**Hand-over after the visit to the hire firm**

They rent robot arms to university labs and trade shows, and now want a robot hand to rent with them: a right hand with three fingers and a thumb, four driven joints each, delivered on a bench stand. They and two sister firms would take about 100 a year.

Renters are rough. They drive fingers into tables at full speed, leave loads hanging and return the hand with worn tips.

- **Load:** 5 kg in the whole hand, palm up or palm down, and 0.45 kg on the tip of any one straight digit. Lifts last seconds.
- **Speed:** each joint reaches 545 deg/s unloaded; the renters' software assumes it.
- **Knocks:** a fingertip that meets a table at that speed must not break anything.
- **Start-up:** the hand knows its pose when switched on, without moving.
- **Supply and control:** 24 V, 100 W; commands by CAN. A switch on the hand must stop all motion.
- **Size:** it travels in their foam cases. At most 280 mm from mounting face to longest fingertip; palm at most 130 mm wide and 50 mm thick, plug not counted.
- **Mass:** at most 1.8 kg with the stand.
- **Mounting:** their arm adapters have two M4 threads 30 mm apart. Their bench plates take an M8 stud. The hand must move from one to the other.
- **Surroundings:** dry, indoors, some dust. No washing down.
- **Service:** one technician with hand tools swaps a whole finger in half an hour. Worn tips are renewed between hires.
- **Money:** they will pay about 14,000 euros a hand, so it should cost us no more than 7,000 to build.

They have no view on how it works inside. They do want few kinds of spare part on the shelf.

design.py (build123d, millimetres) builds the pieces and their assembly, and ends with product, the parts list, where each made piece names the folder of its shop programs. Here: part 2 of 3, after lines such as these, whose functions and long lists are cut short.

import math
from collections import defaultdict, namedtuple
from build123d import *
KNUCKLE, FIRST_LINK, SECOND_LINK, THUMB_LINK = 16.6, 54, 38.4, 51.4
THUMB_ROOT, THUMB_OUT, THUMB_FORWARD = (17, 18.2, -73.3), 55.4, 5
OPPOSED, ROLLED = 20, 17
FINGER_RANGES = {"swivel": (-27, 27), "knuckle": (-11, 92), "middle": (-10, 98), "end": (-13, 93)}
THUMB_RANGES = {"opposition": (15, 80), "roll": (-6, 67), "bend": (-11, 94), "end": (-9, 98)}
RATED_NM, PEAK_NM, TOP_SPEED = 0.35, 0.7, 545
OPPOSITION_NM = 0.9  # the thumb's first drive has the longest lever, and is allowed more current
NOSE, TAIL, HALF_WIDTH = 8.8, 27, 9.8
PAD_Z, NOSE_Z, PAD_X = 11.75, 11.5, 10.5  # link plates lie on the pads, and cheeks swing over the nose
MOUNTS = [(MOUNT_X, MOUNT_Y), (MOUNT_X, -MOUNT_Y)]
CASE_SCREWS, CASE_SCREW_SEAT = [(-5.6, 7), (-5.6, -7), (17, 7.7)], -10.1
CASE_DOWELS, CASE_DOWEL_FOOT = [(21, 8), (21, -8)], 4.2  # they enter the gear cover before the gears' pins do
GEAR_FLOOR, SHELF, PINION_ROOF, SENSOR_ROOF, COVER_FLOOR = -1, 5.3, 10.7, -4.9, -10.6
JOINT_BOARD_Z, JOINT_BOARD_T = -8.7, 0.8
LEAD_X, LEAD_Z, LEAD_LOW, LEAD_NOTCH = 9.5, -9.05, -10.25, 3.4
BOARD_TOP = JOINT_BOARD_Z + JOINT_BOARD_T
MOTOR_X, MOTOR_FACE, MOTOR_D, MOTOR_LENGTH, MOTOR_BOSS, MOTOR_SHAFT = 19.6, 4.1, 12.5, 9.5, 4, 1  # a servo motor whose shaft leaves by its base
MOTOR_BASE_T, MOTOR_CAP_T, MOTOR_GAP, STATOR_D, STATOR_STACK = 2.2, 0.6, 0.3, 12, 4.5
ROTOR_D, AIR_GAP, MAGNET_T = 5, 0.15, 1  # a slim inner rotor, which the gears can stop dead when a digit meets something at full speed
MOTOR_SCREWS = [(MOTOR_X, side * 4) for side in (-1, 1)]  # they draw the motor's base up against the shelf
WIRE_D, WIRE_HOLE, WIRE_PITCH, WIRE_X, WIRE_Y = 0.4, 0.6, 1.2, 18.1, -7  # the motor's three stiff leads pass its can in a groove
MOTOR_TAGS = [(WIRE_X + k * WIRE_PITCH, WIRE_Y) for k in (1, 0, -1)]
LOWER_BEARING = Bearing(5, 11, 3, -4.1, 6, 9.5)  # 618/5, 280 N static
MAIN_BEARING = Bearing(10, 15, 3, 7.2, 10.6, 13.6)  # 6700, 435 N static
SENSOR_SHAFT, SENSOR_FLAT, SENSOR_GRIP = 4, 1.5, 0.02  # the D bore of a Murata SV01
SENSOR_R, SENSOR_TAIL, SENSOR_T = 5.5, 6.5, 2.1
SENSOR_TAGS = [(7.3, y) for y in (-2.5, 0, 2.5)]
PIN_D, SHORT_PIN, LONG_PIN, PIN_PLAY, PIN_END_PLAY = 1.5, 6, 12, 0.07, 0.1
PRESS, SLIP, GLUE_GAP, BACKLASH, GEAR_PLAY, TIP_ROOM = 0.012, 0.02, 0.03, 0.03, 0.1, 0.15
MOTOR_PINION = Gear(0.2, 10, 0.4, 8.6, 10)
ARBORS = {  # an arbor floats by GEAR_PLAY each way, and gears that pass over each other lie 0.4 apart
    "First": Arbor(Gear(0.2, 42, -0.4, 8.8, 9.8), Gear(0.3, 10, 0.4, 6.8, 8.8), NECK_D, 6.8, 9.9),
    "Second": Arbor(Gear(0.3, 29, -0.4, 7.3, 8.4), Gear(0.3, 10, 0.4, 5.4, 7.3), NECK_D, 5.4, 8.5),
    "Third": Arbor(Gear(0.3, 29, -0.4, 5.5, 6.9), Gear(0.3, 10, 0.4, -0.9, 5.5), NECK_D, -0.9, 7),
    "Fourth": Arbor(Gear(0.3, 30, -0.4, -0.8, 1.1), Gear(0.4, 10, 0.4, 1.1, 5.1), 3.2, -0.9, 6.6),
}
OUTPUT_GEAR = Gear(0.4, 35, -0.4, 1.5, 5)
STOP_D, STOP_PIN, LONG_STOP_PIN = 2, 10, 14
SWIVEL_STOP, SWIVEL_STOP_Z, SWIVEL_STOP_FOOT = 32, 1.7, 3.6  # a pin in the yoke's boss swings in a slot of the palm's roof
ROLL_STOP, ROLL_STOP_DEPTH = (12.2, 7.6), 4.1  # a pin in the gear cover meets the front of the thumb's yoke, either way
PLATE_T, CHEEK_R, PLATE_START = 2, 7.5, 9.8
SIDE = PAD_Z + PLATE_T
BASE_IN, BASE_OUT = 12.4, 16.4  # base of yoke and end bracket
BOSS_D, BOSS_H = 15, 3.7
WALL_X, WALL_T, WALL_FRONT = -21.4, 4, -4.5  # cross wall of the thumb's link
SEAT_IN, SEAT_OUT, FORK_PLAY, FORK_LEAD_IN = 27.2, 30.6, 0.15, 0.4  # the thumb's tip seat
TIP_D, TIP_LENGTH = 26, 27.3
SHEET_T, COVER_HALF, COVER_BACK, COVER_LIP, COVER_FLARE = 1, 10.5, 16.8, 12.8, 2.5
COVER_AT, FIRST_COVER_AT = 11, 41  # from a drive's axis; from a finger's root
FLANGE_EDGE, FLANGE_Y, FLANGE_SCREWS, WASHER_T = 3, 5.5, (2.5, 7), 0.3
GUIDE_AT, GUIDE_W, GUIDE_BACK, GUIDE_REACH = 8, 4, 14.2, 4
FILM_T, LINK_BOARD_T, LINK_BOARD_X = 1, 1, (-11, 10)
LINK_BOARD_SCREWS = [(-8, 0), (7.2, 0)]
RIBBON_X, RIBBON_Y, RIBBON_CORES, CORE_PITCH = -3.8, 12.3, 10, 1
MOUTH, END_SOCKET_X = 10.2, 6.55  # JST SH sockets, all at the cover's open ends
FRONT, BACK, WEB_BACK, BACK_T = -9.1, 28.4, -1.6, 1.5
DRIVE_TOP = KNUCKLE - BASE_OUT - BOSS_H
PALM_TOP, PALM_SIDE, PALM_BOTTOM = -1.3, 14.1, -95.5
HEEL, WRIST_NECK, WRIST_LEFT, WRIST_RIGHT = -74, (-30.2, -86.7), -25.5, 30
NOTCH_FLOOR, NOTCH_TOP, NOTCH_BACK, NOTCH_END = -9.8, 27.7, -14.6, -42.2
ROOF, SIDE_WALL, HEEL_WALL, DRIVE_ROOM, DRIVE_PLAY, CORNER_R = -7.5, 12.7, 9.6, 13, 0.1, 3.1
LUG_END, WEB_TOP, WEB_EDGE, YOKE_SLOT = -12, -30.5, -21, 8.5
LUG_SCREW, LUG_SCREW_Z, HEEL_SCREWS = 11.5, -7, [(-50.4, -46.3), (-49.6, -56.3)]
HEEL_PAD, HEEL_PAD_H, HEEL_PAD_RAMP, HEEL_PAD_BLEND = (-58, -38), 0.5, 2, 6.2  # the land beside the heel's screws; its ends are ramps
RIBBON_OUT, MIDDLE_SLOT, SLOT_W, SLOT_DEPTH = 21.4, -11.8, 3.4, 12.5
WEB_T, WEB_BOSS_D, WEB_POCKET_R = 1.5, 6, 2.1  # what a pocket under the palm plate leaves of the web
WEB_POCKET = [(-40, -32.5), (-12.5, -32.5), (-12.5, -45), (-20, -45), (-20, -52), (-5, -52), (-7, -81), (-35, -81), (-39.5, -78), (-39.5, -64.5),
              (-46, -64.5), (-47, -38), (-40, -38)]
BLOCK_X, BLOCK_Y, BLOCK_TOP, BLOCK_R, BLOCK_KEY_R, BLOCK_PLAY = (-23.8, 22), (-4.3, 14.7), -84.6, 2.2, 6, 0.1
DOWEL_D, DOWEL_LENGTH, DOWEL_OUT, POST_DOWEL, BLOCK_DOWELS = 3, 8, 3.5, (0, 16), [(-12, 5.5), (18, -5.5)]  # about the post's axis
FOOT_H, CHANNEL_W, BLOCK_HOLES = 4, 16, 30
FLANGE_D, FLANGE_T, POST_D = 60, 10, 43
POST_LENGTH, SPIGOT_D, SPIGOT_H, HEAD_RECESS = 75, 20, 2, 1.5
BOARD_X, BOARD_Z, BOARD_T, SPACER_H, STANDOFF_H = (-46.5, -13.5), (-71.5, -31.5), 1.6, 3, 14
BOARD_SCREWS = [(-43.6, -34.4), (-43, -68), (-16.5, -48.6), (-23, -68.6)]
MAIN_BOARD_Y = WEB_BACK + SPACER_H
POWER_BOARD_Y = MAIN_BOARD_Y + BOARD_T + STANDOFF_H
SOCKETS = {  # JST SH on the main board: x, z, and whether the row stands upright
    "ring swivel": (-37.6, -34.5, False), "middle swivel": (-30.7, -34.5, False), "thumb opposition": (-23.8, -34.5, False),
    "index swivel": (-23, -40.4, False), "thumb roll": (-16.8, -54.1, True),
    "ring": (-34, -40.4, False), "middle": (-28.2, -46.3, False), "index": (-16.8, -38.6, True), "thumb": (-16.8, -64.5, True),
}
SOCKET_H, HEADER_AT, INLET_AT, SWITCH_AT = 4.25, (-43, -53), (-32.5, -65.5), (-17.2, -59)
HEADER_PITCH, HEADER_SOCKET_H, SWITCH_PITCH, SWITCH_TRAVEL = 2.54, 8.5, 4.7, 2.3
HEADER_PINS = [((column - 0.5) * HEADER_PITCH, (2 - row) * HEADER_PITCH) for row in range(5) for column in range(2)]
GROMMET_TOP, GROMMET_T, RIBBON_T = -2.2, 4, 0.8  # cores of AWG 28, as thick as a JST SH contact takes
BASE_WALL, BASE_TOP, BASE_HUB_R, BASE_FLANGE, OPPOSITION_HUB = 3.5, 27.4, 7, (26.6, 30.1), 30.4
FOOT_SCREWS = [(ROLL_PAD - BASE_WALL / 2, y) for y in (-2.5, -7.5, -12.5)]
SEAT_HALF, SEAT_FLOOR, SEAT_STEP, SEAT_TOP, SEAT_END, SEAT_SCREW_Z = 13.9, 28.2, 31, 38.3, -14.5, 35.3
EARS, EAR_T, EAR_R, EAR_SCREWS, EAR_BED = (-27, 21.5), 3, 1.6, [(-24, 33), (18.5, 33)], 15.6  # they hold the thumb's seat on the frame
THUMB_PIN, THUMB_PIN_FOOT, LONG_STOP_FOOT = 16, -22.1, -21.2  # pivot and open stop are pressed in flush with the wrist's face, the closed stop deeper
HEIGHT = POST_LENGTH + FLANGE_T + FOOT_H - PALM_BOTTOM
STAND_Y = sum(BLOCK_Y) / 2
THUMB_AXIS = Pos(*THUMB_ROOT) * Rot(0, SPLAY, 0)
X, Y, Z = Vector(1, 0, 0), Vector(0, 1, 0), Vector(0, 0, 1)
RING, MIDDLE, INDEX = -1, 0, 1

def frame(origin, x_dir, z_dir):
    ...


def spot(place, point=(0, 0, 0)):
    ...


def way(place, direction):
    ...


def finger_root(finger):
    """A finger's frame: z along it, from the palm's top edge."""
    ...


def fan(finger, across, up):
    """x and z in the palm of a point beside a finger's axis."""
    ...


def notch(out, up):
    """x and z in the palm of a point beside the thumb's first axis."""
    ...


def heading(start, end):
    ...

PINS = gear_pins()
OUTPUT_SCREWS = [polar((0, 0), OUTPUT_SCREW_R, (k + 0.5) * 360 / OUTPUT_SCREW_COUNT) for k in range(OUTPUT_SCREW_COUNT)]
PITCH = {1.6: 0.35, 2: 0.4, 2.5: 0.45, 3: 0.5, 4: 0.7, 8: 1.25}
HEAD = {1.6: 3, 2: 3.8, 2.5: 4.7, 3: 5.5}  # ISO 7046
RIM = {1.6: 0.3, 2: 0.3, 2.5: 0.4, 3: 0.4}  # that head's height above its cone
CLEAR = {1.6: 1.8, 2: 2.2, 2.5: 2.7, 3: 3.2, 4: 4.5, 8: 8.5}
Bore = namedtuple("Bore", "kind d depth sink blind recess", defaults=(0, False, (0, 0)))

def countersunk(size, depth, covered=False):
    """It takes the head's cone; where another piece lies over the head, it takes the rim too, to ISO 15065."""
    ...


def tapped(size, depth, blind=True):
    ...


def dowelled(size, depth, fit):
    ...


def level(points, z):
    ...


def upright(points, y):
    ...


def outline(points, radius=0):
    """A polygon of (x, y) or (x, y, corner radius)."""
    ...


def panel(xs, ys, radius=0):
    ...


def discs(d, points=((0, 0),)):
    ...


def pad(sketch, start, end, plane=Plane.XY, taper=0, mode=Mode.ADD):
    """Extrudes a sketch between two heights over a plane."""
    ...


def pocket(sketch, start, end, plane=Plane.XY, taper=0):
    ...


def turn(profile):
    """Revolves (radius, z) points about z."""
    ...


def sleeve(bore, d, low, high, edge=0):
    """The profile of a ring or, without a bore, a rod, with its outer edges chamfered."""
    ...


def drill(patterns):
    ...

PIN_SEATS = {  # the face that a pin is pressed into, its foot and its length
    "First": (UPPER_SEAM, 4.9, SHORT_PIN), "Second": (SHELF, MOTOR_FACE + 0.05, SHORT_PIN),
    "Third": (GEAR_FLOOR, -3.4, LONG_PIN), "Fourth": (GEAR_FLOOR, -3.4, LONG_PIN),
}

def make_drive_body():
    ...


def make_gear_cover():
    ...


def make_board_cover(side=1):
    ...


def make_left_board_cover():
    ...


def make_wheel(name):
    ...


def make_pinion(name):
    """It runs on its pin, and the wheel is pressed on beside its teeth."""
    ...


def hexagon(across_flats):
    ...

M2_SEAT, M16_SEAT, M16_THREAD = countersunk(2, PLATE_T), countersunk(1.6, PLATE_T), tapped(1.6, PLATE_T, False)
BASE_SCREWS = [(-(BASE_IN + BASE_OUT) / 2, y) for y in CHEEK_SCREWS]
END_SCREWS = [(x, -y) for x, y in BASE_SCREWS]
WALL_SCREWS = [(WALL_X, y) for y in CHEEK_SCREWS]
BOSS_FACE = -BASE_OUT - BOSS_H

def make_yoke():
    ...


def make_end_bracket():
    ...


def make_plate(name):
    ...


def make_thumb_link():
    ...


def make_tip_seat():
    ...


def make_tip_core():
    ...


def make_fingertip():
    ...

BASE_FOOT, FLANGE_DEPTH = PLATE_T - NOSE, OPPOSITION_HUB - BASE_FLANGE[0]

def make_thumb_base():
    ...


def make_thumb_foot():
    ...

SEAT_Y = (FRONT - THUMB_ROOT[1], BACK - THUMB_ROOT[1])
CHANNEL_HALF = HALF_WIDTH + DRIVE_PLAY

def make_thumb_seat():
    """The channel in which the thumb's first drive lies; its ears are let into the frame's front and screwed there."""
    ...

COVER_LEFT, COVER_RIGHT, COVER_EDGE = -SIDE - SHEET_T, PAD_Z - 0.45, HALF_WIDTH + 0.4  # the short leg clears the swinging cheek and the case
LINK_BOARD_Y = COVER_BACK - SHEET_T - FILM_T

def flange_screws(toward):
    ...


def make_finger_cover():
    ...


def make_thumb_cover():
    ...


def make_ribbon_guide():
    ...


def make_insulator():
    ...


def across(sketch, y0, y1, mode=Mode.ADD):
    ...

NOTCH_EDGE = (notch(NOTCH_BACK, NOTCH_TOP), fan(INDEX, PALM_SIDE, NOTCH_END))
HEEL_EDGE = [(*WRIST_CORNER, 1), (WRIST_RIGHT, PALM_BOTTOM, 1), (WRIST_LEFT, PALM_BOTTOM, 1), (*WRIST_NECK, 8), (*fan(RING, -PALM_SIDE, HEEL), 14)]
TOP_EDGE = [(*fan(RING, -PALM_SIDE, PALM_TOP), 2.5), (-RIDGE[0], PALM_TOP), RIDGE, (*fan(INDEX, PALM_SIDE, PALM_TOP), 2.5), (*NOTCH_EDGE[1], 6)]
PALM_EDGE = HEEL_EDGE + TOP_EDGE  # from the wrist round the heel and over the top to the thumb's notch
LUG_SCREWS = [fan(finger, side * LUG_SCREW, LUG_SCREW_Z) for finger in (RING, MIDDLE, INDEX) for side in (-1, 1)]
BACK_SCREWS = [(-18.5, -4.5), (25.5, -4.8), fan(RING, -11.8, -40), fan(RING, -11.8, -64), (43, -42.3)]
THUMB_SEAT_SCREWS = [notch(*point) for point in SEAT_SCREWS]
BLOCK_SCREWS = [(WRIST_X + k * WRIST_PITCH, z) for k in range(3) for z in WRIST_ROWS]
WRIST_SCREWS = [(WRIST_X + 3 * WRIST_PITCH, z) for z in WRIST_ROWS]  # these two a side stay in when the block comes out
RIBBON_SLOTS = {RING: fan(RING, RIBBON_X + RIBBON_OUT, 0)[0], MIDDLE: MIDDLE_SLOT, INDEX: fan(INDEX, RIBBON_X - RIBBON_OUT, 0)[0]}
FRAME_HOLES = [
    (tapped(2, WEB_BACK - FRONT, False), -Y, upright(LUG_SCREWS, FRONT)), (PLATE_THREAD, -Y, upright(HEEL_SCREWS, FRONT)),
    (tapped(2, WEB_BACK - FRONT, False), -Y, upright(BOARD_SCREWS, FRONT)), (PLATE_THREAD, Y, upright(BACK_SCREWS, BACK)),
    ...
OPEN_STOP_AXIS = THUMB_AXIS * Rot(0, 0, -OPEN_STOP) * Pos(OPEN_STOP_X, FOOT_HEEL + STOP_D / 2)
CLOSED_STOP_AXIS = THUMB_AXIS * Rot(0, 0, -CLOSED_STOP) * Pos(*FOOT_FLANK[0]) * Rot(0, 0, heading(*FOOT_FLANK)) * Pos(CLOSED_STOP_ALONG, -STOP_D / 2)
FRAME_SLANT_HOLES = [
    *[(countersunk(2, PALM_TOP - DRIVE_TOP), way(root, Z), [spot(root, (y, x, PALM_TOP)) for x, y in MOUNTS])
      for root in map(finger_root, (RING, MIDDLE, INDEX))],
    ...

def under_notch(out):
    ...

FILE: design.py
def frame_outline():
    """The frame's front: lugs that flank the swivel drives, and the web that carries the boards."""
    half, r = HALF_WIDTH + DRIVE_PLAY, CORNER_R
    inside = [
        under_notch(EAR_BED), notch(EAR_BED, SEAT_SCREW_Z), (*fan(INDEX, SIDE_WALL, -37.4), 5), (*fan(INDEX, SIDE_WALL, LUG_END), 2.1),
        fan(INDEX, half, LUG_END), (0, LUG_END), fan(RING, -half, LUG_END), (*fan(RING, -SIDE_WALL, LUG_END), 2.1),
        (*fan(RING, -SIDE_WALL, WEB_TOP + 2.5), 2.1), (notch(WEB_EDGE, 41)[0], WEB_TOP + 1, r), (*notch(WEB_EDGE, NOTCH_FLOOR), r),
    ]
    land = [(*fan(RING, -PALM_SIDE, HEEL_PAD[0] - HEEL_PAD_RAMP), HEEL_PAD_BLEND), *[fan(RING, -PALM_SIDE - HEEL_PAD_H, z) for z in HEEL_PAD],
            (*fan(RING, -PALM_SIDE, HEEL_PAD[1] + HEEL_PAD_RAMP), HEEL_PAD_BLEND)]
    return outline(HEEL_EDGE + land + TOP_EDGE + inside)


def frame_room():
    """The room behind the web, for the drives, boards and cables."""
    r = CORNER_R
    bays = [point for finger in (INDEX, MIDDLE, RING) for point in (
        fan(finger, DRIVE_ROOM, ROOF), (*fan(finger, DRIVE_ROOM, DRIVE_TOP), r), (*fan(finger, -DRIVE_ROOM, DRIVE_TOP), r), fan(finger, -DRIVE_ROOM, ROOF))]
    return outline([
        notch(EAR_BED, SEAT_SCREW_Z), (*fan(INDEX, SIDE_WALL, -37.4), 5), (*fan(INDEX, SIDE_WALL, DRIVE_TOP), r), *bays[2:-2],
        (*fan(RING, -SIDE_WALL, DRIVE_TOP), r), (*fan(RING, -SIDE_WALL, WEB_TOP), r), fan(RING, -HEEL_WALL, WEB_TOP - 4),
        (*fan(RING, -HEEL_WALL, HEEL + 3), 5), (*notch(-50, NOTCH_FLOOR), 5), notch(15, NOTCH_FLOOR),
    ])


def block_outline(play=0):
    """One corner is rounder than the others, so that the hand goes on one way only."""
    (left, right), (front, back) = [(low - play, high + play) for low, high in (BLOCK_X, BLOCK_Y)]
    return outline([(left, front), (right, front), (right, back, BLOCK_KEY_R + play), (left, back)], BLOCK_R + play)


STOP_REACH = SWIVEL_STOP_FOOT + STOP_PIN
STOP_SLOT_HALF, STOP_SLOT_END = spot(Rot(0, 0, -SWIVEL_STOP), (STOP_D / 2, STOP_REACH - 0.2, 0)).X, STOP_REACH + 0.6


def drive_bay(finger, past, half=CHANNEL_HALF):
    """The gap between two lugs, into which a finger slides with its swivel drive, the rounded tail first."""
    return outline([fan(finger, x, z) for x, z in ((-half, past), (half, past), (half, LUG_END - past), (-half, LUG_END - past))])


def web_pocket():
    return outline(WEB_POCKET, WEB_POCKET_R) - discs(WEB_BOSS_D, BOARD_SCREWS[-1:])


def ear_beds():
    """A close pocket for the left ear of the thumb's seat, and an open step for the right one."""
    low, high = OPPOSITION_HUB - DRIVE_PLAY / 2, SEAT_TOP + DRIVE_PLAY / 2
    boxes = ((EARS[0] - CORNER_R, WEB_EDGE + 5, low, high), (EAR_BED - 5, EARS[1] + DRIVE_PLAY, low - 6, high + 3))
    return [outline([notch(x0, z0), notch(x1, z0), notch(x1, z1), notch(x0, z1)], CORNER_R) for x0, x1, z0, z1 in boxes]


def make_palm_frame():
    with BuildPart() as palm:
        across(frame_outline(), FRONT, BACK)
        across(frame_room(), WEB_BACK, BACK, Mode.SUBTRACT)
        across(web_pocket(), FRONT, WEB_BACK - WEB_T, Mode.SUBTRACT)
        for bed in ear_beds():
            across(bed, FRONT, FRONT + EAR_T, Mode.SUBTRACT)
        for finger, slot in RIBBON_SLOTS.items():
            across(drive_bay(finger, 3), FRONT, YOKE_SLOT, Mode.SUBTRACT)
            across(drive_bay(finger, 3, STOP_SLOT_HALF), YOKE_SLOT, STOP_SLOT_END, Mode.SUBTRACT)
            pocket(panel((slot - SLOT_W / 2, slot + SLOT_W / 2), (BACK - SLOT_DEPTH, BACK)), LUG_END, 0)
        pocket(block_outline(BLOCK_PLAY), PALM_BOTTOM, BLOCK_TOP)
        drill(FRAME_HOLES + FRAME_SLANT_HOLES)
    return palm.part


PALM_PLATE_HOLES = [
    (M2_SEAT, Z, level(LUG_SCREWS + HEEL_SCREWS + THUMB_SEAT_SCREWS, PLATE_T)),
    (countersunk(2.5, PLATE_T), Z, level(BLOCK_SCREWS + WRIST_SCREWS, PLATE_T)),
]


def palm_plate_outline():
    return outline(PALM_EDGE + [(*NOTCH_EDGE[0], 1), (*notch(NOTCH_BACK, NOTCH_FLOOR), 1)])


def make_palm_plate():
    with BuildPart() as plate:
        pad(palm_plate_outline(), 0, PLATE_T)
        drill(PALM_PLATE_HOLES)
    return plate.part


BACK_COVER_HOLES = [
    (countersunk(2, BACK_T), -Z, level(BACK_SCREWS + THUMB_SEAT_SCREWS, 0)),
    (countersunk(2.5, BACK_T), -Z, level(BLOCK_SCREWS + WRIST_SCREWS, 0)),
]


def window(at, width, height, radius=1):
    return panel((at[0] - width / 2, at[0] + width / 2), (at[1] - height / 2, at[1] + height / 2), radius)


def back_cover_outline():
    with BuildSketch(mode=Mode.PRIVATE) as sketch:
        add(outline(PALM_EDGE + [(*under_notch(2), 3), (*notch(2, NOTCH_FLOOR), 3)]))
        add(window(INLET_AT, 12, 13), mode=Mode.SUBTRACT)
        add(window(SWITCH_AT, 6, 10), mode=Mode.SUBTRACT)
    return sketch.sketch


def make_back_cover():
    with BuildPart() as cover:
        pad(back_cover_outline(), 0, BACK_T)
        drill(BACK_COVER_HOLES)
    return cover.part


def grommet_outline():
    slit = panel((-RIBBON_T / 2, RIBBON_T / 2), (-RIBBON_CORES * CORE_PITCH / 2, SLOT_DEPTH))
    return window((0, 0), SLOT_W + 0.4, SLOT_DEPTH, 0) - slit


def make_ribbon_grommet():
    with BuildPart() as grommet:  # wider than its slot, so that it grips the ribbon
        pad(grommet_outline(), 0, GROMMET_T)
    return grommet.part


def on_board(points):
    """x and z in the palm, as seen on a board whose parts face the back."""
    return [(-x, z) for x, z in points]


def palm_board_outline():
    return panel([-x for x in BOARD_X], BOARD_Z, 3)


def header_holes():
    (x, y), = on_board([HEADER_AT])
    return [(x + dx, y + dy) for dx, dy in HEADER_PINS]


def make_main_board():
    with BuildPart() as board:
        pad(palm_board_outline(), 0, BOARD_T)
        pocket(discs(CLEAR[2], on_board(BOARD_SCREWS)), 0, BOARD_T)
        pocket(discs(1, header_holes()), 0, BOARD_T)
    return board.part


SWITCH_HOLES = on_board([(SWITCH_AT[0], SWITCH_AT[1] + k * SWITCH_PITCH) for k in (-1, 0, 1)])


def make_power_board():
    with BuildPart() as board:
        add(make_main_board())
        pocket(discs(1.6, SWITCH_HOLES), 0, BOARD_T)
    return board.part


# ======== Wrist and stand
BLOCK_BOTTOM = PALM_BOTTOM - FOOT_H
BLOCK_BOLTS = [(side * BLOCK_HOLES / 2, STAND_Y) for side in (-1, 1)]
BOLT_RECESS = 4.5
DOWEL_SEAT, DOWEL_SOCKET = dowelled(DOWEL_D, DOWEL_LENGTH - DOWEL_OUT, -PRESS), dowelled(DOWEL_D, DOWEL_OUT + 0.5, SLIP)
MOUNTING_BLOCK_HOLES = [
    (Bore("drill", CLEAR[4], BLOCK_TOP - BLOCK_BOTTOM, recess=(7.4, BOLT_RECESS)), Z, level(BLOCK_BOLTS, BLOCK_TOP)),
    (tapped(2.5, 6), -Y, upright(BLOCK_SCREWS, BLOCK_Y[0])), (tapped(2.5, 6), Y, upright(BLOCK_SCREWS, BLOCK_Y[1])),
    (DOWEL_SOCKET, -Z, [(x, STAND_Y + y, BLOCK_BOTTOM) for x, y in BLOCK_DOWELS]),
]


def make_mounting_block():
    with BuildPart() as block:
        pad(block_outline(), BLOCK_BOTTOM, BLOCK_TOP)
        chamfer(block.edges().group_by(Axis.Z)[-1], 0.4)
        pocket(panel((-CHANNEL_W / 2, CHANNEL_W / 2), BLOCK_Y), BLOCK_BOTTOM, PALM_BOTTOM)
        drill(MOUNTING_BLOCK_HOLES)
    return block.part


FLANGE_HOLES = [
    (tapped(4, FLANGE_T, False), Z, level([(x, 0) for x, _ in BLOCK_BOLTS], FLANGE_T)),
    (DOWEL_SEAT, Z, level(BLOCK_DOWELS, FLANGE_T)), (DOWEL_SOCKET, -Z, [(*POST_DOWEL, 0)]),
]
HEAD_RECESS_D, EDGE = 15, 0.5


def make_flange():
    with BuildPart() as flange:
        turn(sleeve(CLEAR[8], FLANGE_D, 0, FLANGE_T, EDGE))
        pocket(discs(SPIGOT_D + 0.05), 0, SPIGOT_H + 0.3)
        pocket(discs(HEAD_RECESS_D), FLANGE_T - HEAD_RECESS, FLANGE_T)
        drill(FLANGE_HOLES)
    return flange.part


POST_THREAD = tapped(8, 17)
POST_DOWELS = [(DOWEL_SEAT, Z, [(*POST_DOWEL, POST_LENGTH)]), (DOWEL_SOCKET, -Z, [(*POST_DOWEL, 0)])]  # the lower one clocks it on the bench
POST_PROFILE = [*sleeve(0, POST_D, 0, POST_LENGTH, EDGE)[:-1], (SPIGOT_D / 2, POST_LENGTH), *sleeve(0, SPIGOT_D, 0, POST_LENGTH + SPIGOT_H, EDGE)[-3:]]


def make_post():
    with BuildPart() as post:
        turn(POST_PROFILE)
        drill([(POST_THREAD, Z, [(0, 0, POST_LENGTH + SPIGOT_H)]), (POST_THREAD, -Z, [(0, 0, 0)])])  # M8 for the bench
        drill(POST_DOWELS)
    return post.part


# ======== Bought parts
def cross_recess(size, top):
    for w, h in ((size, size / 4), (size / 4, size)):
        pocket(window((0, 0), w, h, 0), top - size / 2.5, top)


def shank(size, length):
    return [(0, -length), (0.4 * size, -length), (size / 2, 0.1 * size - length)]


def make_countersunk_screw(size, length):
    with BuildPart() as screw:
        turn([*shank(size, length - RIM[size]), (size / 2, (size - HEAD[size]) / 2), (HEAD[size] / 2, 0), (HEAD[size] / 2, RIM[size]), (0, RIM[size])])
        cross_recess(size, RIM[size])
    return screw.part


def make_headed_screw(size, length, head_d, head_h, crown, key=0):
    with BuildPart() as screw:
        turn([*shank(size, length), (size / 2, 0), (head_d / 2, 0), (head_d / 2, head_h, crown), (0, head_h)])
        if key:
            pocket(hexagon(key), head_h / 2, head_h)
        else:
            cross_recess(size, head_h)
    return screw.part


def make_ring(bore, d, length, edge=0):
    with BuildPart() as ring:
        turn(sleeve(bore, d, 0, length, edge))
    return ring.part


def make_nut():
    with BuildPart() as nut:
        pad(hexagon(3.2) - discs(1.6), 0, 1.3)
    return nut.part


def make_bearing_ring(bearing, outer):
    middle = (bearing.bore + bearing.d) / 2
    return make_ring(middle + 0.02, bearing.d, bearing.width, 0.1) if outer else make_ring(bearing.bore, middle - 0.02, bearing.width)


MOTOR_BASE, MOTOR_END = MOTOR_FACE - MOTOR_BASE_T, MOTOR_FACE - MOTOR_LENGTH
STACK_LOW = (MOTOR_BASE + MOTOR_END + MOTOR_CAP_T - STATOR_STACK) / 2  # midway between base and cap, with the winding's ends on either side
BASE_THREADS = [(x - MOTOR_X, y) for x, y in MOTOR_SCREWS]


def make_motor():
    """The can round the wound iron stator, with its base, boss and cap, and the three leads."""
    outlet = MOTOR_BASE + 1
    with BuildPart() as stator:
        turn(sleeve(0, MOTOR_D, MOTOR_END, MOTOR_FACE, 0.2))
        pad(discs(MOTOR_BOSS), MOTOR_FACE, MOTOR_FACE + 1)
        for x, y in MOTOR_TAGS:
            pad(panel((x - MOTOR_X - WIRE_D, x - MOTOR_X + WIRE_D), (y - WIRE_D, -ROTOR_D)), outlet - 2 * WIRE_D, outlet)
            pad(discs(WIRE_D, [(x - MOTOR_X, y)]), JOINT_BOARD_Z - 0.6, outlet)
        pocket(discs(ROTOR_D + 2 * AIR_GAP), STACK_LOW - MOTOR_GAP, STACK_LOW + STATOR_STACK + MOTOR_GAP)
        pocket(discs(ROTOR_D + 2 * MOTOR_GAP), MOTOR_END, MOTOR_END + MOTOR_GAP)
        pocket(discs(1.6, BASE_THREADS), MOTOR_BASE, MOTOR_FACE)
        pocket(discs(MOTOR_SHAFT + 0.04), MOTOR_END, MOTOR_FACE + 1)
    return stator.part


def make_motor_rotor():
    """The six-pole magnet on its shaft. The magnet on the shaft's end is poled across, and tells the board the rotor's angle."""
    with BuildPart() as rotor:
        pad(discs(MOTOR_SHAFT), MOTOR_END, MOTOR_PINION.high)
        pad(discs(ROTOR_D), STACK_LOW, STACK_LOW + STATOR_STACK)
        pad(discs(ROTOR_D), MOTOR_END - MAGNET_T, MOTOR_END)
    return rotor.part


def make_potentiometer():
    with BuildPart() as case:
        pad(discs(2 * SENSOR_R), 0, SENSOR_T)
        pad(panel((0, SENSOR_TAIL), (-SENSOR_R, SENSOR_R)), 0, SENSOR_T)
        for tag in SENSOR_TAGS:
            pad(window(tag, 1.8, 0.8, 0), 0, 0.2)
        pocket(discs(5.6), 0, SENSOR_T)
        pocket(discs(8.2), 0.6, SENSOR_T - 0.6)
    return case.part


def make_wiper():
    with BuildPart() as rotor:
        pad(discs(5.5), 0.15, SENSOR_T)
        pad(discs(8), 0.7, SENSOR_T - 0.7)
        pocket(discs(SENSOR_SHAFT) - panel((SENSOR_FLAT, SENSOR_SHAFT), (-SENSOR_SHAFT, SENSOR_SHAFT)), 0, SENSOR_T)
    return rotor.part


STUD_LENGTH = 8


def make_standoff():
    with BuildPart() as standoff:
        pad(hexagon(3.5), 0, STANDOFF_H)
        pad(discs(2), -STUD_LENGTH, 0)
        pocket(discs(2), STANDOFF_H - 5, STANDOFF_H)
    return standoff.part


def make_header_socket():
    with BuildPart() as socket:
        pad(window((0, 0), 2 * HEADER_PITCH, 5 * HEADER_PITCH, 0), 0, HEADER_SOCKET_H)
        pad(discs(0.8, HEADER_PINS), -3, 0)
        pocket(discs(0.85, HEADER_PINS), 2, HEADER_SOCKET_H)
    return socket.part


def make_header():
    with BuildPart() as header:
        pad(window((0, 0), 2 * HEADER_PITCH, 5 * HEADER_PITCH, 0), HEADER_SOCKET_H + 0.4 - STANDOFF_H, 0)
        pad(discs(0.8, HEADER_PINS), 3 - STANDOFF_H, 3)
    return header.part


def make_switch():
    with BuildPart() as case:
        pad(window((0, 0), 6.6, 12.7, 0), 0, 6.4)
        pad(discs(1.4, [(0, k * SWITCH_PITCH) for k in (-1, 0, 1)]), -3, 0)
        pocket(window((0, 0), 5.1, 8 + SWITCH_TRAVEL, 0), 2.95, 5.55)
        pocket(window((0, 0), 4, 4.2 + SWITCH_TRAVEL, 0), 5.5, 6.4)
    return case.part


def make_switch_slider():
    with BuildPart() as slider:
        pad(window((0, 0), 5, 8, 0), 3, 5.5)
        pad(window((0, 0), 3.8, 3.8, 0), 5.5, 13)
    return slider.part


# ======== Where each copy stands, what it moves with, and the order in which it goes in
PLACES, BODIES = defaultdict(list), defaultdict(list, palm=[])
JOINS, JOINTS, GEAR_JOINTS, COUPLES, DRIVES, CABLES, TIPS, HOOKS = [], [], [], [], [], [], [], []
PALM = Pos(0, 0, HEIGHT)
NOSE_IN, NOSE_OUT = frame((0, 0, 0), Z, -X), frame((0, 0, 0), -Z, -X)  # a bending drive in its digit's frame
ROOT_DRIVE = frame((0, 0, -BASE_OUT - BOSS_H - PAD_Z), Y, Z)  # the drive under a yoke
YOKE_SEAT = PAD_Z - BOSS_FACE - BASE_IN  # the heads of the yoke's screws, in that drive's frame


def copy(piece, place, body):
    PLACES[piece].append(place)
    name = f"{piece}-{len(PLACES[piece])}"
    BODIES[body].append(name)
    return name


def put(copies, direction=None, travel=30):
    step = {"put": [copies] if isinstance(copies, str) else copies}
    return [step if direction is None else step | {"from": direction, "travel": travel}]


def aside(name, steps, direction=None, travel=30):
    return [{"group": name, "steps": steps}, *put("@" + name, direction, travel)]


def screws(piece, place, out, heads, body):
    return put([copy(piece, place * Location(Plane(head, z_dir=out)), body) for head in heads], way(place, out))


def output_screws(output, body, piece="Screw M2x6", seat=SIDE):
    """output: the frame of a drive, turned with its output."""
    return screws(piece, output, Z, level(OUTPUT_SCREWS, seat), body)


def mount_screws(drive, side, body, seat=SIDE):
    return screws("Mount screw" if side > 0 else "Screw M2x10", drive, side * Z, level(MOUNTS, side * seat), body)


def press_in(piece, places, host, body, direction, travel=15):
    pins = [copy(piece, place, body) for place in places]
    JOINS.extend([pin, host, "press"] for pin in pins)
    return put(pins, direction, travel)


def meshed(gear, at, mate, mate_at, mate_angle=0):
    """The angle at which a gear's gap takes its mate's tooth."""
    line = heading(mate_at, at)
    return line + 180 + 180 / gear.teeth - (mate_angle - line) * mate.teeth / gear.teeth


def add_drive(name, at, parent, child, on_child, axis, limits, lead_side=1, pivot=True, angle=0, peak=PEAK_NM):
    """One joint with its drive, whose case rides on the child or on the parent link. Gives the steps that build the drive."""
    case, output = (child, parent) if on_child else (parent, child)
    up, turned, motor_at = way(at, Z), at * Rot(0, 0, angle), (MOTOR_X, 0)
    JOINTS.append({"name": name, "type": "hinge", "on": parent, "moves": child, "at": at.position, "axis": axis, "range": limits})
    body, gear_cover = copy("Drive body", at, case), copy("Gear cover", at, case)
    board_cover = copy("Board cover" if lead_side > 0 else "Left board cover", at, case)
    shaft = copy("Output gear", turned, output)
    bearings = [[copy(f"{kind} outer ring", at * Pos(0, 0, z), case), copy(f"{kind} inner ring", at * Pos(0, 0, z), output)]
                for kind, z in (("Bearing", LOWER_BEARING.z), ("Main bearing", MAIN_BEARING.z))]
    JOINS.extend([outer, seat, "glue"] for (outer, _), seat in zip(bearings, (body, gear_cover)))
    pins = press_in("Short pin", [at * Pos(*place, CASE_DOWEL_FOOT) for place in CASE_DOWELS], body, case, up)
    for piece, length in (("Short pin", SHORT_PIN), ("Long pin", LONG_PIN)):
        pins += press_in(piece, [at * Pos(*PINS[stage], foot) for stage, (_, foot, long) in PIN_SEATS.items() if long == length], body, case, up)

    # From the output back to the motor, each pinion follows the wheel before it.
    lead, sense, gears = name, round(axis.dot(up)) * (-1 if on_child else 1), {}
    mate, mate_copy, mate_at, mate_angle = OUTPUT_GEAR, shaft, (0, 0), angle
    for stage in ("Fourth", "Third", "Second", "First", "Motor"):
        pinion, centre = (ARBORS[stage].pinion, PINS[stage]) if stage in ARBORS else (MOTOR_PINION, motor_at)
        spindle = f"{name} {stage.lower()} gear"
        pinion_copy = copy(f"{stage} pinion", at * Pos(*centre) * Rot(0, 0, meshed(pinion, centre, mate, mate_at, mate_angle)), spindle)
        GEAR_JOINTS.append({"name": spindle, "type": "hinge", "on": case, "moves": spindle, "at": spot(at, (*centre, pinion.low)), "axis": up})
        COUPLES.append({"follows": spindle, "drive": lead, "ratio": -sense * mate.teeth / pinion.teeth, "between": [pinion_copy, mate_copy]})
        mate_copy = copy(f"{stage} wheel" if stage in ARBORS else "Motor rotor", at * Pos(*centre), spindle)
        JOINS.append([mate_copy, pinion_copy, "press" if stage in ARBORS else "glue"])
        if stage in ARBORS:
            lead, sense, mate, mate_at, mate_angle = spindle, 1, ARBORS[stage].wheel, centre, 0
            gears[stage] = aside(spindle, put(pinion_copy) + put(mate_copy, up if mate.low > pinion.low else -up, 5), up, 15)
    motor = [copy("Motor", at * Pos(*motor_at), case), mate_copy]
    DRIVES.append({"joint": name, "by": motor, "rated": RATED_NM, "peak": peak, "speed": TOP_SPEED, "brake": False})

    board = copy("Joint board", at * Pos(0, 0, JOINT_BOARD_Z), case)
    sensor = [copy("Potentiometer", at * Pos(0, 0, BOARD_TOP), case), copy("Potentiometer wiper", turned * Pos(0, 0, BOARD_TOP), output)]
    JOINS.extend([[sensor[0], board, "solder"], [motor[0], board, "solder"], [sensor[1], shaft, "press"]])
    closing = put(board_cover, -up, 10)
    if pivot:
        stud = copy("Pivot", at * Pos(0, 0, -NOSE_Z), case)
        JOINS.append([stud, board_cover, "press"])
        closing = aside(f"{name} board cover", put(board_cover) + put(stud, up, 8), -up, 10)
    return [
        *put(body), *put(bearings[0], up, 15), *pins,
        *aside(f"{name} motor", put(motor) + put(pinion_copy, up, 5), -up, 22),
        *screws("Screw M1.6x3", at, Z, level(MOTOR_SCREWS, SHELF), case),
        *gears["Fourth"], *put(shaft, up, 20), *gears["Third"], *gears["Second"], *gears["First"],
        *aside(f"{name} gear cover", put(gear_cover) + put(bearings[1], -up, 5), up, 10),
        *aside(f"{name} board", put(board) + put(sensor, up, 5), -up, 10), *closing,
        *screws("Case screw", at, -Z, level(CASE_SCREWS, CASE_SCREW_SEAT), case),
    ]


def add_cheek(piece, at, body, face=-SIDE):
    """A plate with its bush, put on over the pivot."""
    plate, bush = copy(piece, at, body), copy("Bush", at * Pos(0, 0, face), body)
    JOINS.append([bush, plate, "press"])
    return aside(f"{body} cheek", put(plate) + put(bush, way(at, -Z), 5), way(at, -Z), 10)


def add_tip(piece, at, digit, inside, outside, body):
    """A bracket with its fingertip. digit: the frame at the last axis."""
    along, seat = way(digit, Z), digit * Pos(0, 0, outside)
    core, skin = copy("Tip core", seat, body), copy("Fingertip", seat, body)
    JOINS.append([skin, core, "overmould"])
    TIPS.append((skin, spot(seat, (0, -TIP_D / 2, TIP_LENGTH - TIP_D / 2))))
    steps = put(copy(piece, at, body)) + aside(f"{body} tip", put(core) + put(skin, along), along, 10)
    return aside(f"{body} bracket", steps + screws("Screw M3x10", digit, -Z, [(0, 0, inside)], body), along)


def fasten_flange(at, holes, body):
    washers = screws("Washer M1.6", at, -X, [(COVER_LEFT, *hole) for hole in holes], body)
    return washers + screws("Screw M1.6x3", at, -X, [(COVER_LEFT - WASHER_T, *hole) for hole in holes], body)


def add_cover(at, toward, body):
    front, board_at = way(at, -Y), at * frame((0, LINK_BOARD_Y, 0), X, -Y)
    steps = put(copy("Thumb cover" if toward > 0 else "Finger cover", at, body))
    steps += put(copy("Insulator", board_at * Pos(0, 0, -FILM_T), body), front, 15) + put(copy("Link board", board_at, body), front, 15)
    steps += screws("Screw M1.6x5", at, Y, upright(LINK_BOARD_SCREWS, COVER_BACK), body)
    steps += screws("Nut M1.6", board_at, Z, level(LINK_BOARD_SCREWS, LINK_BOARD_T), body)
    return aside(f"{body} cover", steps, -front, 20) + fasten_flange(at, flange_screws(toward), body)


def station(body, place, point, direction, width):
    """A point on a flat cable's middle line, the way that it runs there, and the way that its cores lie side by side."""
    run, side = way(place, direction), way(place, width)
    return body, spot(place, point), run, (side - run * side.dot(run)).normalized()


def in_palm(*stations):
    return [station("palm", PALM, *s) for s in stations]


def socket(name, direction):
    x, z, stands = SOCKETS[name]
    return (x, MAIN_BOARD_Y + BOARD_T + SOCKET_H, z), direction, -Z if stands else X

def flat_cable(stations, d, finishes):
    """It twists the shorter way from station to station, and so that each core ends on the pin of its own net."""
    sides = [stations[0][3]]
    for *_, side in stations[1:]:
        sides.append(side if side.dot(sides[-1]) > -0.01 else -side)
    for k, finish in enumerate(finishes):
        beside = (k - (len(finishes) - 1) / 2) * CORE_PITCH
        CABLES.append({"d": d, "finish": finish, "through": [[body, point + side * beside, run] for (body, point, run, _), side in zip(stations, sides)]})


def add_ribbon(*stations):
    flat_cable(stations, RIBBON_T, ["#b4b4b8 plastic"] * RIBBON_CORES)


def add_lead(drive, body, side, *stations):
    """A drive's three wires, from their pads through the notch of its cover."""
    inside = [station(body, drive, (LEAD_X, side * y, z), side * Y, X) for y, z in ((0, LEAD_Z), (5, LEAD_LOW))]
    flat_cable([*inside, *stations], 0.6, ["red plastic", "black plastic", "grey plastic"])


def add_short_lead(drive, body, side):
    """Under the link board on the drive's own back and out at the cover's end, where a loop leaves room to plug it in."""
    low, mouth, z = HALF_WIDTH + 0.6, COVER_AT + MOUTH, -END_SOCKET_X
    loop, in_loop = (8, X) if side > 0 else (7, Z)  # on the thumb the wires take a half twist in it
    add_lead(drive, body, side, station(body, drive, (LEAD_X, side * 8.7, LEAD_LOW), side * Y, X),
             station(body, drive, (COVER_AT, side * (low + 0.3), z - 1.5), X + Z, X - Z),
             *[station(body, drive, (x, side * y, z), run, width) for x, y, run, width in (
                 (mouth - 6, low, X, Z), (mouth + 4, low, X, Z), (mouth + loop, RIBBON_Y + 0.5, side * Y, in_loop),
                 (mouth + 4.5, RIBBON_Y + 2.5, -X, Z), (mouth, RIBBON_Y, -X, Z))])


def add_open_lead(drive, body, side, mouth):
    """In a loop to the socket that faces the drive's nose, at mouth from its axis."""
    add_lead(drive, body, side, station(body, drive, (LEAD_X, side * (HALF_WIDTH - 0.4), LEAD_LOW), side * Y, X),
             station(body, drive, (LEAD_X - 3, side * (RIBBON_Y + 1), -END_SOCKET_X - 2), side * Y, X - side * Z),
             station(body, drive, (LEAD_X - 0.5, side * (RIBBON_Y + 3), -END_SOCKET_X), X, Z),
             station(body, drive, (mouth, side * RIBBON_Y, -END_SOCKET_X), X, Z))


SLOT_Y, BEHIND, GAP_X = BACK - SLOT_DEPTH / 2, BACK - 0.8, 10.45  # GAP_X: between the middle finger's and the thumb's root drives
PALM_RIBBONS = {  # from the main board to the slots in the roof
    "ring": [((-29.3, 13, -34.5), (0.65, 0, 1), X), ((-25.8, 17.5, -22), (0.1, 0.45, 1), (1, 1, 0))],
    "middle": [((-25, 15.5, -40), (0.45, 0, 1), X), ((-17, 16, -31), (0.5, 0.1, 1), X), ((-14.4, 18, -20), (0.3, 0.4, 1), (1, -1, 0))],
    "index": [((-11.5, 13, -38.3), X, Z), ((-2, 17.5, -34), (1, 0.6, 0.5), (0, -1, 1)), ((6.4, SLOT_Y, -31.3), X, Y), ((GAP_X, SLOT_Y, -27.3), Z, Y),
              ((GAP_X, SLOT_Y, -19), Z, Y)],
}
PALM_LEADS = {  # from the root drives to the main board
    "ring swivel": [((-32.2, 9.5, -26.8), X, Y), ((-29.7, 9.8, -29.3), -Z, (-0.5, 1, 0))],
    "middle swivel": [((-10.5, 9.5, -25.5), -X, Y), ((-22, 10.5, -26), -X, (0, 1, 1)), ((-30.2, 10.8, -31), (-0.3, 0, -1), X)],
    "thumb opposition": [((13.2, 8.7, -20.5), (-1, 0, 0.09), Y), ((10.8, 8.7, -22.6), -Z, Y), ((GAP_X, 8.7, -27), -Z, Y), ((7.5, 8.7, -29.6), -X, Y),
                         ((-17.5, 10.5, -28.5), -X, (0, 1, -1)), ((-23.3, 10.8, -31.5), (-0.4, 0, -1), X)],
    "index swivel": [((33.1, 9.5, -26.9), (-1, 0, 0.09), Y), ((31.45, 9.5, -24.9), (0.09, 0, 1), Y), ((31.85, 9.5, -20.2), (0.09, 0, 1), Y),
                     ((29, 9.5, -17.2), -X, Y), ((13.5, 3.5, -16), -X, Y), ((GAP_X, 3.5, -19), -Z, Y), ((GAP_X, 3.5, -28), -Z, Y),
                     ((7.5, 3.5, -31), -X, Y), ((-14, 12, -31), -X, (0, 1, -1)), ((-22.3, 11.5, -36.5), (-0.3, 0, -1), X)],
}


def add_palm_lead(name, drive, side):
    add_lead(drive, "palm", side, *in_palm(*PALM_LEADS[name], socket(name, -Y)))


def add_finger(name, finger):
    root = PALM * finger_root(finger)
    knuckle = root * Pos(0, 0, KNUCKLE)
    middle = knuckle * Pos(0, 0, FIRST_LINK)
    end = middle * Pos(0, 0, SECOND_LINK)
    at = [knuckle * ROOT_DRIVE, knuckle * NOSE_IN, middle * NOSE_OUT, end * NOSE_OUT]
    yoke, first, second, last = (f"{name} {link}" for link in ("yoke", "first link", "second link", "end link"))
    names, limits = [f"{name} {joint}" for joint in FINGER_RANGES], list(FINGER_RANGES.values())
    along, right = way(root, Z), way(root, X)
    covers = root * Pos(0, 0, FIRST_COVER_AT), end * Pos(0, 0, -COVER_AT)

    steps = aside(names[0], add_drive(names[0], at[0], "palm", yoke, False, along, limits[0], -1 if finger == RING else 1, pivot=False))
    fork, stop = copy("Yoke", at[1], yoke), at[1] * frame((BOSS_FACE + SWIVEL_STOP_Z, SWIVEL_STOP_FOOT, 0), X, Y)
    steps += aside(yoke, put(fork) + press_in("Stop pin", [stop], fork, yoke, Y), along) + output_screws(at[0], yoke, "Mount screw", YOKE_SEAT)
    link = aside(names[1], add_drive(names[1], at[1], yoke, first, True, right, limits[1]))
    plate = copy("First link plate", at[1], first)
    HOOKS.append(plate)
    link += put(plate, -right) + mount_screws(at[1], 1, first, SIDE - RIM[2])
    link += aside(names[2], add_drive(names[2], at[2], first, second, False, right, limits[2], -1), right) + mount_screws(at[2], 1, first, SIDE - RIM[2])
    link += put(copy("First link strap", at[1], first), right) + mount_screws(at[1], -1, first) + mount_screws(at[2], -1, first)
    steps += aside(first, link, along) + output_screws(at[1], yoke)
    steps += add_cheek("Yoke cheek", at[1], yoke) + screws("Screw M1.6x5", at[1], -Z, level(BASE_SCREWS, -SIDE), yoke)
    steps += put(copy("Second link plate", at[2], second), -right) + output_screws(at[2], second)
    steps += aside(names[3], add_drive(names[3], at[3], second, last, False, right, limits[3], -1), right) + mount_screws(at[3], 1, second)
    steps += add_cheek("Second link cheek", at[2], second) + mount_screws(at[3], -1, second)
    steps += add_tip("End bracket", at[3], end, BASE_IN, BASE_OUT, last) + output_screws(at[3], last)
    steps += add_cheek("End cheek", at[3], last) + screws("Screw M1.6x5", at[3], -Z, level(END_SCREWS, -SIDE), last)
    steps += add_cover(covers[0], -1, first) + add_cover(covers[1], -1, second)
    guide = middle * Pos(0, 0, GUIDE_AT)
    steps += put(copy("Ribbon guide", guide, second), -right) + fasten_flange(guide, [(FLANGE_Y, 0)], second)

    add_open_lead(at[1], first, 1, FIRST_COVER_AT - KNUCKLE - MOUTH)
    add_open_lead(at[2], first, -1, KNUCKLE + FIRST_LINK - FIRST_COVER_AT - MOUTH)
    add_short_lead(at[3], second, -1)
    add_ribbon(  # it bows out behind the middle joint, and lies taut round it in a fist
        station(first, covers[0], (RIBBON_X, RIBBON_Y, MOUTH), Z, X), station(first, middle, (RIBBON_X, 18, -14.5), Y, X),
        station(first, middle, (RIBBON_X, 30, -7), Z, X), station(second, middle, (RIBBON_X, 18, 0.5), -Y, X),
        station(second, guide, (RIBBON_X, RIBBON_Y, -2.6), Z, X), station(second, covers[1], (RIBBON_X, RIBBON_Y, -MOUTH), Z, X))
    side, slot = (-1 if finger == INDEX else 1), RIBBON_SLOTS[finger]
    rise, fall = (RIBBON_X + side * RIBBON_OUT, RIBBON_X + side * 7.5) if finger else (slot, RIBBON_X + 6.5)
    add_ribbon(  # out of the palm in a loop, which gives the swivel and the knuckle their slack
        *in_palm(socket(name, Y), *PALM_RIBBONS[name], ((slot, SLOT_Y, ROOF), Z, Y), ((slot, SLOT_Y, 0), Z, Y)),
        station("palm", root, (rise, SLOT_Y, 11), Z, (-0.45 * side * abs(finger), 1, 0)),
        station("palm", root, ((rise + fall) / 2, SLOT_Y, 19 + 1.5 * (finger == INDEX)), (fall - rise, 0, 0), (-0.4 * side * abs(finger), 1, 0)),
        station(yoke, root, (fall, 21.5, 10), -Z, (-0.5 * side, 1, 0)),
        station(yoke, root, (RIBBON_X + side * 3.7, 17.5, 4), (-side, -1, 0), (-side, 1, 0)),
        station(yoke, root, (RIBBON_X, 13.5, 10), Z, (-side, 0.4, 0)),
        station(first, covers[0], (RIBBON_X, RIBBON_Y, -MOUTH), Z, -side * X))
    add_palm_lead(names[0], at[0], -1 if finger == RING else 1)
    return aside(f"{name} finger", steps, -Y, 60) + mount_screws(at[0], 1, "palm", PAD_Z + PALM_TOP - DRIVE_TOP)


def add_thumb():
    axis = PALM * THUMB_AXIS
    swung = axis * Rot(0, 0, -OPPOSED)
    unrolled = swung * frame((THUMB_OUT, -THUMB_FORWARD, 0), -Y, X)
    bend = unrolled * Rot(0, 0, ROLLED)
    end = bend * Pos(0, 0, THUMB_LINK)
    at = [axis * frame((0, 0, OPPOSITION_HUB + PAD_Z), -Y, -Z), unrolled * ROOT_DRIVE * Rot(0, 0, 180), bend * NOSE_IN, end * NOSE_IN]
    base, yoke, first, last = (f"thumb {link}" for link in ("base", "yoke", "first link", "end link"))
    names = [f"thumb {joint}" for joint in THUMB_RANGES]
    limits = [(low - now, high - now) for (low, high), now in zip(THUMB_RANGES.values(), (OPPOSED, ROLLED, 0, 0))]
    down, along, right = way(axis, -Z), way(bend, Z), way(bend, X)
    covers = bend * Pos(0, 0, COVER_AT), end * Pos(0, 0, COVER_AT)

    steps = aside(names[0], add_drive(names[0], at[0], "palm", base, False, down, limits[0], pivot=False, angle=OPPOSED, peak=OPPOSITION_NM))
    steps += put(copy("Thumb seat", axis, "palm"), down) + mount_screws(at[0], 1, "palm", PAD_Z + OPPOSITION_HUB - SEAT_FLOOR)
    steps += put(copy("Thumb base", swung, base), down) + output_screws(at[0] * Rot(0, 0, OPPOSED), base, "Screw M2x8", PAD_Z + FLANGE_DEPTH)
    steps += add_cheek("Thumb foot", swung, base, -NOSE) + screws("Screw M1.6x5", swung, -Z, level(FOOT_SCREWS, -NOSE), base)
    steps += aside(names[1], add_drive(names[1], at[1], base, yoke, False, along, limits[1], -1, pivot=False, angle=ROLLED), along)
    steps += mount_screws(at[1], -1, base, PAD_Z + BASE_WALL)
    steps += press_in("Stop pin", [at[1] * Pos(*ROLL_STOP, PAD_Z - ROLL_STOP_DEPTH)], f"Gear cover-{len(PLACES['Gear cover'])}", base, along)
    steps += put(copy("Yoke", at[2], yoke), along) + output_screws(at[1] * Rot(0, 0, ROLLED), yoke, "Mount screw", YOKE_SEAT)
    steps += aside(names[2], add_drive(names[2], at[2], yoke, first, True, right, limits[2]), along) + output_screws(at[2], yoke)
    steps += add_cheek("Yoke cheek", at[2], yoke) + screws("Screw M1.6x5", at[2], -Z, level(BASE_SCREWS, -SIDE), yoke)
    steps += put(copy("Thumb link", at[3], first), -right) + mount_screws(at[2], 1, first)
    steps += aside(names[3], add_drive(names[3], at[3], first, last, True, right, limits[3]), along) + output_screws(at[3], first)
    steps += add_cheek("Thumb link cheek", at[3], first) + mount_screws(at[2], -1, first) + screws("Screw M1.6x5", at[3], -Z, level(WALL_SCREWS, -SIDE), first)
    steps += add_tip("Tip seat", at[3], end, SEAT_IN + RIM[3], SEAT_OUT, last) + mount_screws(at[3], 1, last) + mount_screws(at[3], -1, last)
    steps += add_cover(covers[0], 1, first) + add_cover(covers[1], 1, last)

    add_palm_lead(names[0], at[0], 1)
    add_lead(at[1], base, -1, station(base, at[1], (LEAD_X, -HALF_WIDTH, LEAD_LOW), -Y, X), station(base, swung, (9.5, 7.8, 10), -X, Z),
             *in_palm(((2, BEHIND - 0.5, -57), -X, Z), ((-7, BEHIND - 0.5, -55), -X, Z), ((-11.3, 22, -54.4), -Y, Z),
                      ((-11.3, 16.5, -54.4), -Y, Z), ((-14, 12, -54.2), (-1, -1, 0), (1, -1, 0)), socket(names[1], -Y)))
    add_short_lead(at[2], first, 1)
    add_short_lead(at[3], last, 1)
    add_ribbon(  # along the back cover, past the first axis, and in a loop behind the roll drive for three joints' slack
        *in_palm(socket("thumb", Y), ((-11.3, 16.5, -64.4), Y, Z), ((-11.3, 22, -64.4), Y, Z), ((-7, BEHIND - 0.5, -65), X, Z), ((2, BEHIND - 0.5, -66), X, Z)),
        station(base, swung, (11, 7.6, 2.5), (1, 0, -0.1), Z), station(base, swung, (21, 14, 3), Y, Z),
        station(base, swung, (27.5, 33, 3), X, Z), station(base, swung, (35, 23, 0), (0.2, -1, -0.3), Z),
        station(yoke, bend, (-18, 12.6, -13), (0.8, 0.4, 0.3), (0, -0.6, 0.8)),
        station(first, bend, (RIBBON_X - 0.8, RIBBON_Y + 1.3, -4), (0.3, -0.15, 1), -X),
        station(first, covers[0], (RIBBON_X, RIBBON_Y, -MOUTH), Z, -X))
    near, far = THUMB_LINK + WALL_X + WALL_T / 2 + 1, THUMB_LINK - 11.9
    add_ribbon(  # the slack for the last joint arches between the two drives
        station(first, covers[0], (RIBBON_X, RIBBON_Y, MOUTH), Z, X), station(first, bend, (RIBBON_X, RIBBON_Y, near - 4), Z, X),
        station(first, bend, (RIBBON_X, RIBBON_Y - 4, near), -Y, X), station(first, bend, (RIBBON_X, -5, near), -Y, X),
        station(first, bend, (RIBBON_X, -8.5, (near + far) / 2), Z, X), station(first, bend, (RIBBON_X, -5, far), Y, X),
        station(first, bend, (RIBBON_X, 2, far), Y, X), station(last, covers[1], (RIBBON_X, RIBBON_Y, -MOUTH), Z, X))
    washer = copy("Thrust washer", axis * Pos(0, 0, NOTCH_FLOOR), "palm")
    JOINS.append([washer, "Palm frame-1", "glue"])
    stops = [PALM * stop * Pos(0, 0, LONG_STOP_FOOT) for stop in (OPEN_STOP_AXIS, CLOSED_STOP_AXIS)]
    return [
        *put(washer, Y), *press_in("Long stop pin", stops, "Palm frame-1", "palm", down, 20),
        *aside("thumb", steps, -Y, 70), *screws("Screw M2x8", axis, -Y, upright(EAR_SCREWS, SEAT_Y[0] + RIM[2]), "palm"),
        *press_in("Thumb pin", [axis * Pos(0, 0, THUMB_PIN_FOOT)], "Palm frame-1", "palm", down, 20),
    ]


def add_boards():
    def at(y, point=(0, 0)):
        return PALM * frame((point[0], y, point[1]), -X, Y)

    main, power = copy("Main board", at(MAIN_BOARD_Y), "palm"), copy("Power board", at(POWER_BOARD_Y), "palm")
    header_socket, header = copy("Header socket", at(MAIN_BOARD_Y + BOARD_T, HEADER_AT), "palm"), copy("Header", at(POWER_BOARD_Y, HEADER_AT), "palm")
    switch_at = at(POWER_BOARD_Y + BOARD_T, SWITCH_AT)
    switch = [copy("Switch", switch_at, "palm"), copy("Switch slider", switch_at * Pos(0, SWITCH_TRAVEL / 2), "slider")]
    JOINS.extend([[header_socket, main, "solder"], [header, power, "solder"], [switch[0], power, "solder"]])
    JOINTS.append({"name": "power switch", "type": "slide", "on": "palm", "moves": "slider", "at": spot(switch_at, (0, 0, 4)), "axis": -Z,
                   "range": [0, SWITCH_TRAVEL], "holds_by": switch})
    return [
        *put([copy("Spacer", at(WEB_BACK, point), "palm") for point in BOARD_SCREWS], Y, 40),
        *aside("main board", put(main) + put(header_socket, Y, 10), Y, 40),
        *put([copy("Standoff", at(MAIN_BOARD_Y + BOARD_T, point), "palm") for point in BOARD_SCREWS], Y, 40),
        *aside("power board", put(power) + put(header, -Y, 10) + put(switch, Y, 10), Y, 40),
        *screws("Screw M2x5", PALM, Y, upright(BOARD_SCREWS, POWER_BOARD_Y + BOARD_T), "palm"),
    ]


def add_hand():
    front, back, flange_top, sunk = FRONT - PLATE_T, BACK + BACK_T, Pos(0, STAND_Y, POST_LENGTH + FLANGE_T), DOWEL_OUT - DOWEL_LENGTH
    hand = put(copy("Palm frame", PALM, "palm"))
    hand += add_finger("index", INDEX) + add_finger("middle", MIDDLE) + add_finger("ring", RING) + add_thumb()
    hand += put(copy("Palm plate", PALM * frame((0, FRONT, 0), X, -Y), "palm"), -Y, 90)
    hand += screws("Screw M2x6", PALM, -Y, upright(LUG_SCREWS + HEEL_SCREWS + THUMB_SEAT_SCREWS, front), "palm")
    hand += screws("Screw M2.5x8", PALM, -Y, upright(WRIST_SCREWS, front), "palm") + add_boards()
    hand += put([copy("Ribbon grommet", PALM * Pos(x, SLOT_Y, GROMMET_TOP - GROMMET_T), "palm") for x in RIBBON_SLOTS.values()], Y)
    hand += put(copy("Back cover", PALM * frame((0, back, 0), X, -Y), "palm"), Y)
    hand += screws("Screw M2x6", PALM, Y, upright(BACK_SCREWS + THUMB_SEAT_SCREWS, back), "palm")
    hand += screws("Screw M2.5x8", PALM, Y, upright(WRIST_SCREWS, back), "palm")
    return [
        *put(copy("Post", Pos(0, STAND_Y, 0), "palm")), *press_in("Dowel", [flange_top * Pos(*POST_DOWEL, sunk - FLANGE_T)], "Post-1", "palm", Z),
        *put(copy("Flange", Pos(0, STAND_Y, POST_LENGTH), "palm"), Z), *press_in("Dowel", [flange_top * Pos(*at, sunk) for at in BLOCK_DOWELS], "Flange-1", "palm", Z),
        *screws("Screw M8x20", flange_top, Z, [(0, 0, -HEAD_RECESS)], "palm"),
        *put(copy("Mounting block", PALM, "palm"), Z), *screws("Screw M4x16", PALM, Z, level(BLOCK_BOLTS, BLOCK_TOP - BOLT_RECESS), "palm"),
        *aside("hand", hand, Z),
        *screws("Screw M2.5x12", PALM, -Y, upright(BLOCK_SCREWS, front), "palm"), *screws("Screw M2.5x20", PALM, Y, upright(BLOCK_SCREWS, back), "palm"),
    ]


def copies(piece, part):
    return [Part(part.wrapped.Moved(place.wrapped)) for place in PLACES[piece]]


def made(name, material, finish):
    return {name: {"folder": name.lower().replace(" ", "_"), "material": material, "finish": finish}}


def thread(d, pitch, start, end, male=True, at=(0, 0)):
    return {"male": male, "d": d, "pitch": pitch, "from": [*at, start], "to": [*at, end]}


def iso_7046(size, length):
    return {f"Screw M{size}x{length}": {"bought": f"countersunk screw ISO 7046 M{size}x{length}", "material": "steel", "finish": "blackened steel",
                                        "threads": [thread(size, PITCH[size], (size - HEAD[size]) / 2, RIM[size] - length)]}}


def hand_pose(thumb, **fingers):
    values = {f"thumb {joint}": angle for joint, angle in zip(THUMB_RANGES, thumb)}
    return values | {f"{name} {joint}": angle for name in ("index", "middle", "ring") for joint, angle in zip(FINGER_RANGES, fingers.get(name, (0, 0, 0, 0)))}


if __name__ == "__main__":
    order = add_hand()
    assembly = Compound(children=[
        *copies("Palm frame", make_palm_frame()),  # Palm frame
        *copies("Palm plate", make_palm_plate()),  # Palm plate
        *copies("Back cover", make_back_cover()),  # Back cover
        *copies("Ribbon grommet", make_ribbon_grommet()),  # Ribbon grommet
        *copies("Mounting block", make_mounting_block()),  # Mounting block
        *copies("Flange", make_flange()),  # Flange
        *copies("Post", make_post()),  # Post
        *copies("Yoke", make_yoke()),  # Yoke
        *copies("Yoke cheek", make_plate("Yoke cheek")),  # Yoke cheek
        *copies("First link plate", make_plate("First link plate")),  # First link plate
        *copies("First link strap", make_plate("First link strap")),  # First link strap
        *copies("Second link plate", make_plate("Second link plate")),  # Second link plate
        *copies("Second link cheek", make_plate("Second link cheek")),  # Second link cheek
        *copies("End bracket", make_end_bracket()),  # End bracket
        *copies("End cheek", make_plate("End cheek")),  # End cheek
        *copies("Thumb seat", make_thumb_seat()),  # Thumb seat
        *copies("Thumb base", make_thumb_base()),  # Thumb base
        *copies("Thumb foot", make_thumb_foot()),  # Thumb foot
        *copies("Thumb link", make_thumb_link()),  # Thumb link
        *copies("Thumb link cheek", make_plate("Thumb link cheek")),  # Thumb link cheek
        *copies("Tip seat", make_tip_seat()),  # Tip seat
        *copies("Tip core", make_tip_core()),  # Tip core
        *copies("Fingertip", make_fingertip()),  # Fingertip
        *copies("Finger cover", make_finger_cover()),  # Finger cover
        *copies("Thumb cover", make_thumb_cover()),  # Thumb cover
        *copies("Ribbon guide", make_ribbon_guide()),  # Ribbon guide
        *copies("Insulator", make_insulator()),  # Insulator
        *copies("Drive body", make_drive_body()),  # Drive body
        *copies("Gear cover", make_gear_cover()),  # Gear cover
        *copies("Board cover", make_board_cover()),  # Board cover
        *copies("Left board cover", make_left_board_cover()),  # Left board cover
        *copies("Motor pinion", make_wheel("Motor pinion")),  # Motor pinion
        *copies("First wheel", make_wheel("First wheel")),  # First wheel
        *copies("First pinion", make_pinion("First")),  # First pinion
        *copies("Second wheel", make_wheel("Second wheel")),  # Second wheel
        *copies("Second pinion", make_pinion("Second")),  # Second pinion
        *copies("Third wheel", make_wheel("Third wheel")),  # Third wheel
        *copies("Third pinion", make_pinion("Third")),  # Third pinion
        *copies("Fourth wheel", make_wheel("Fourth wheel")),  # Fourth wheel
        *copies("Fourth pinion", make_pinion("Fourth")),  # Fourth pinion
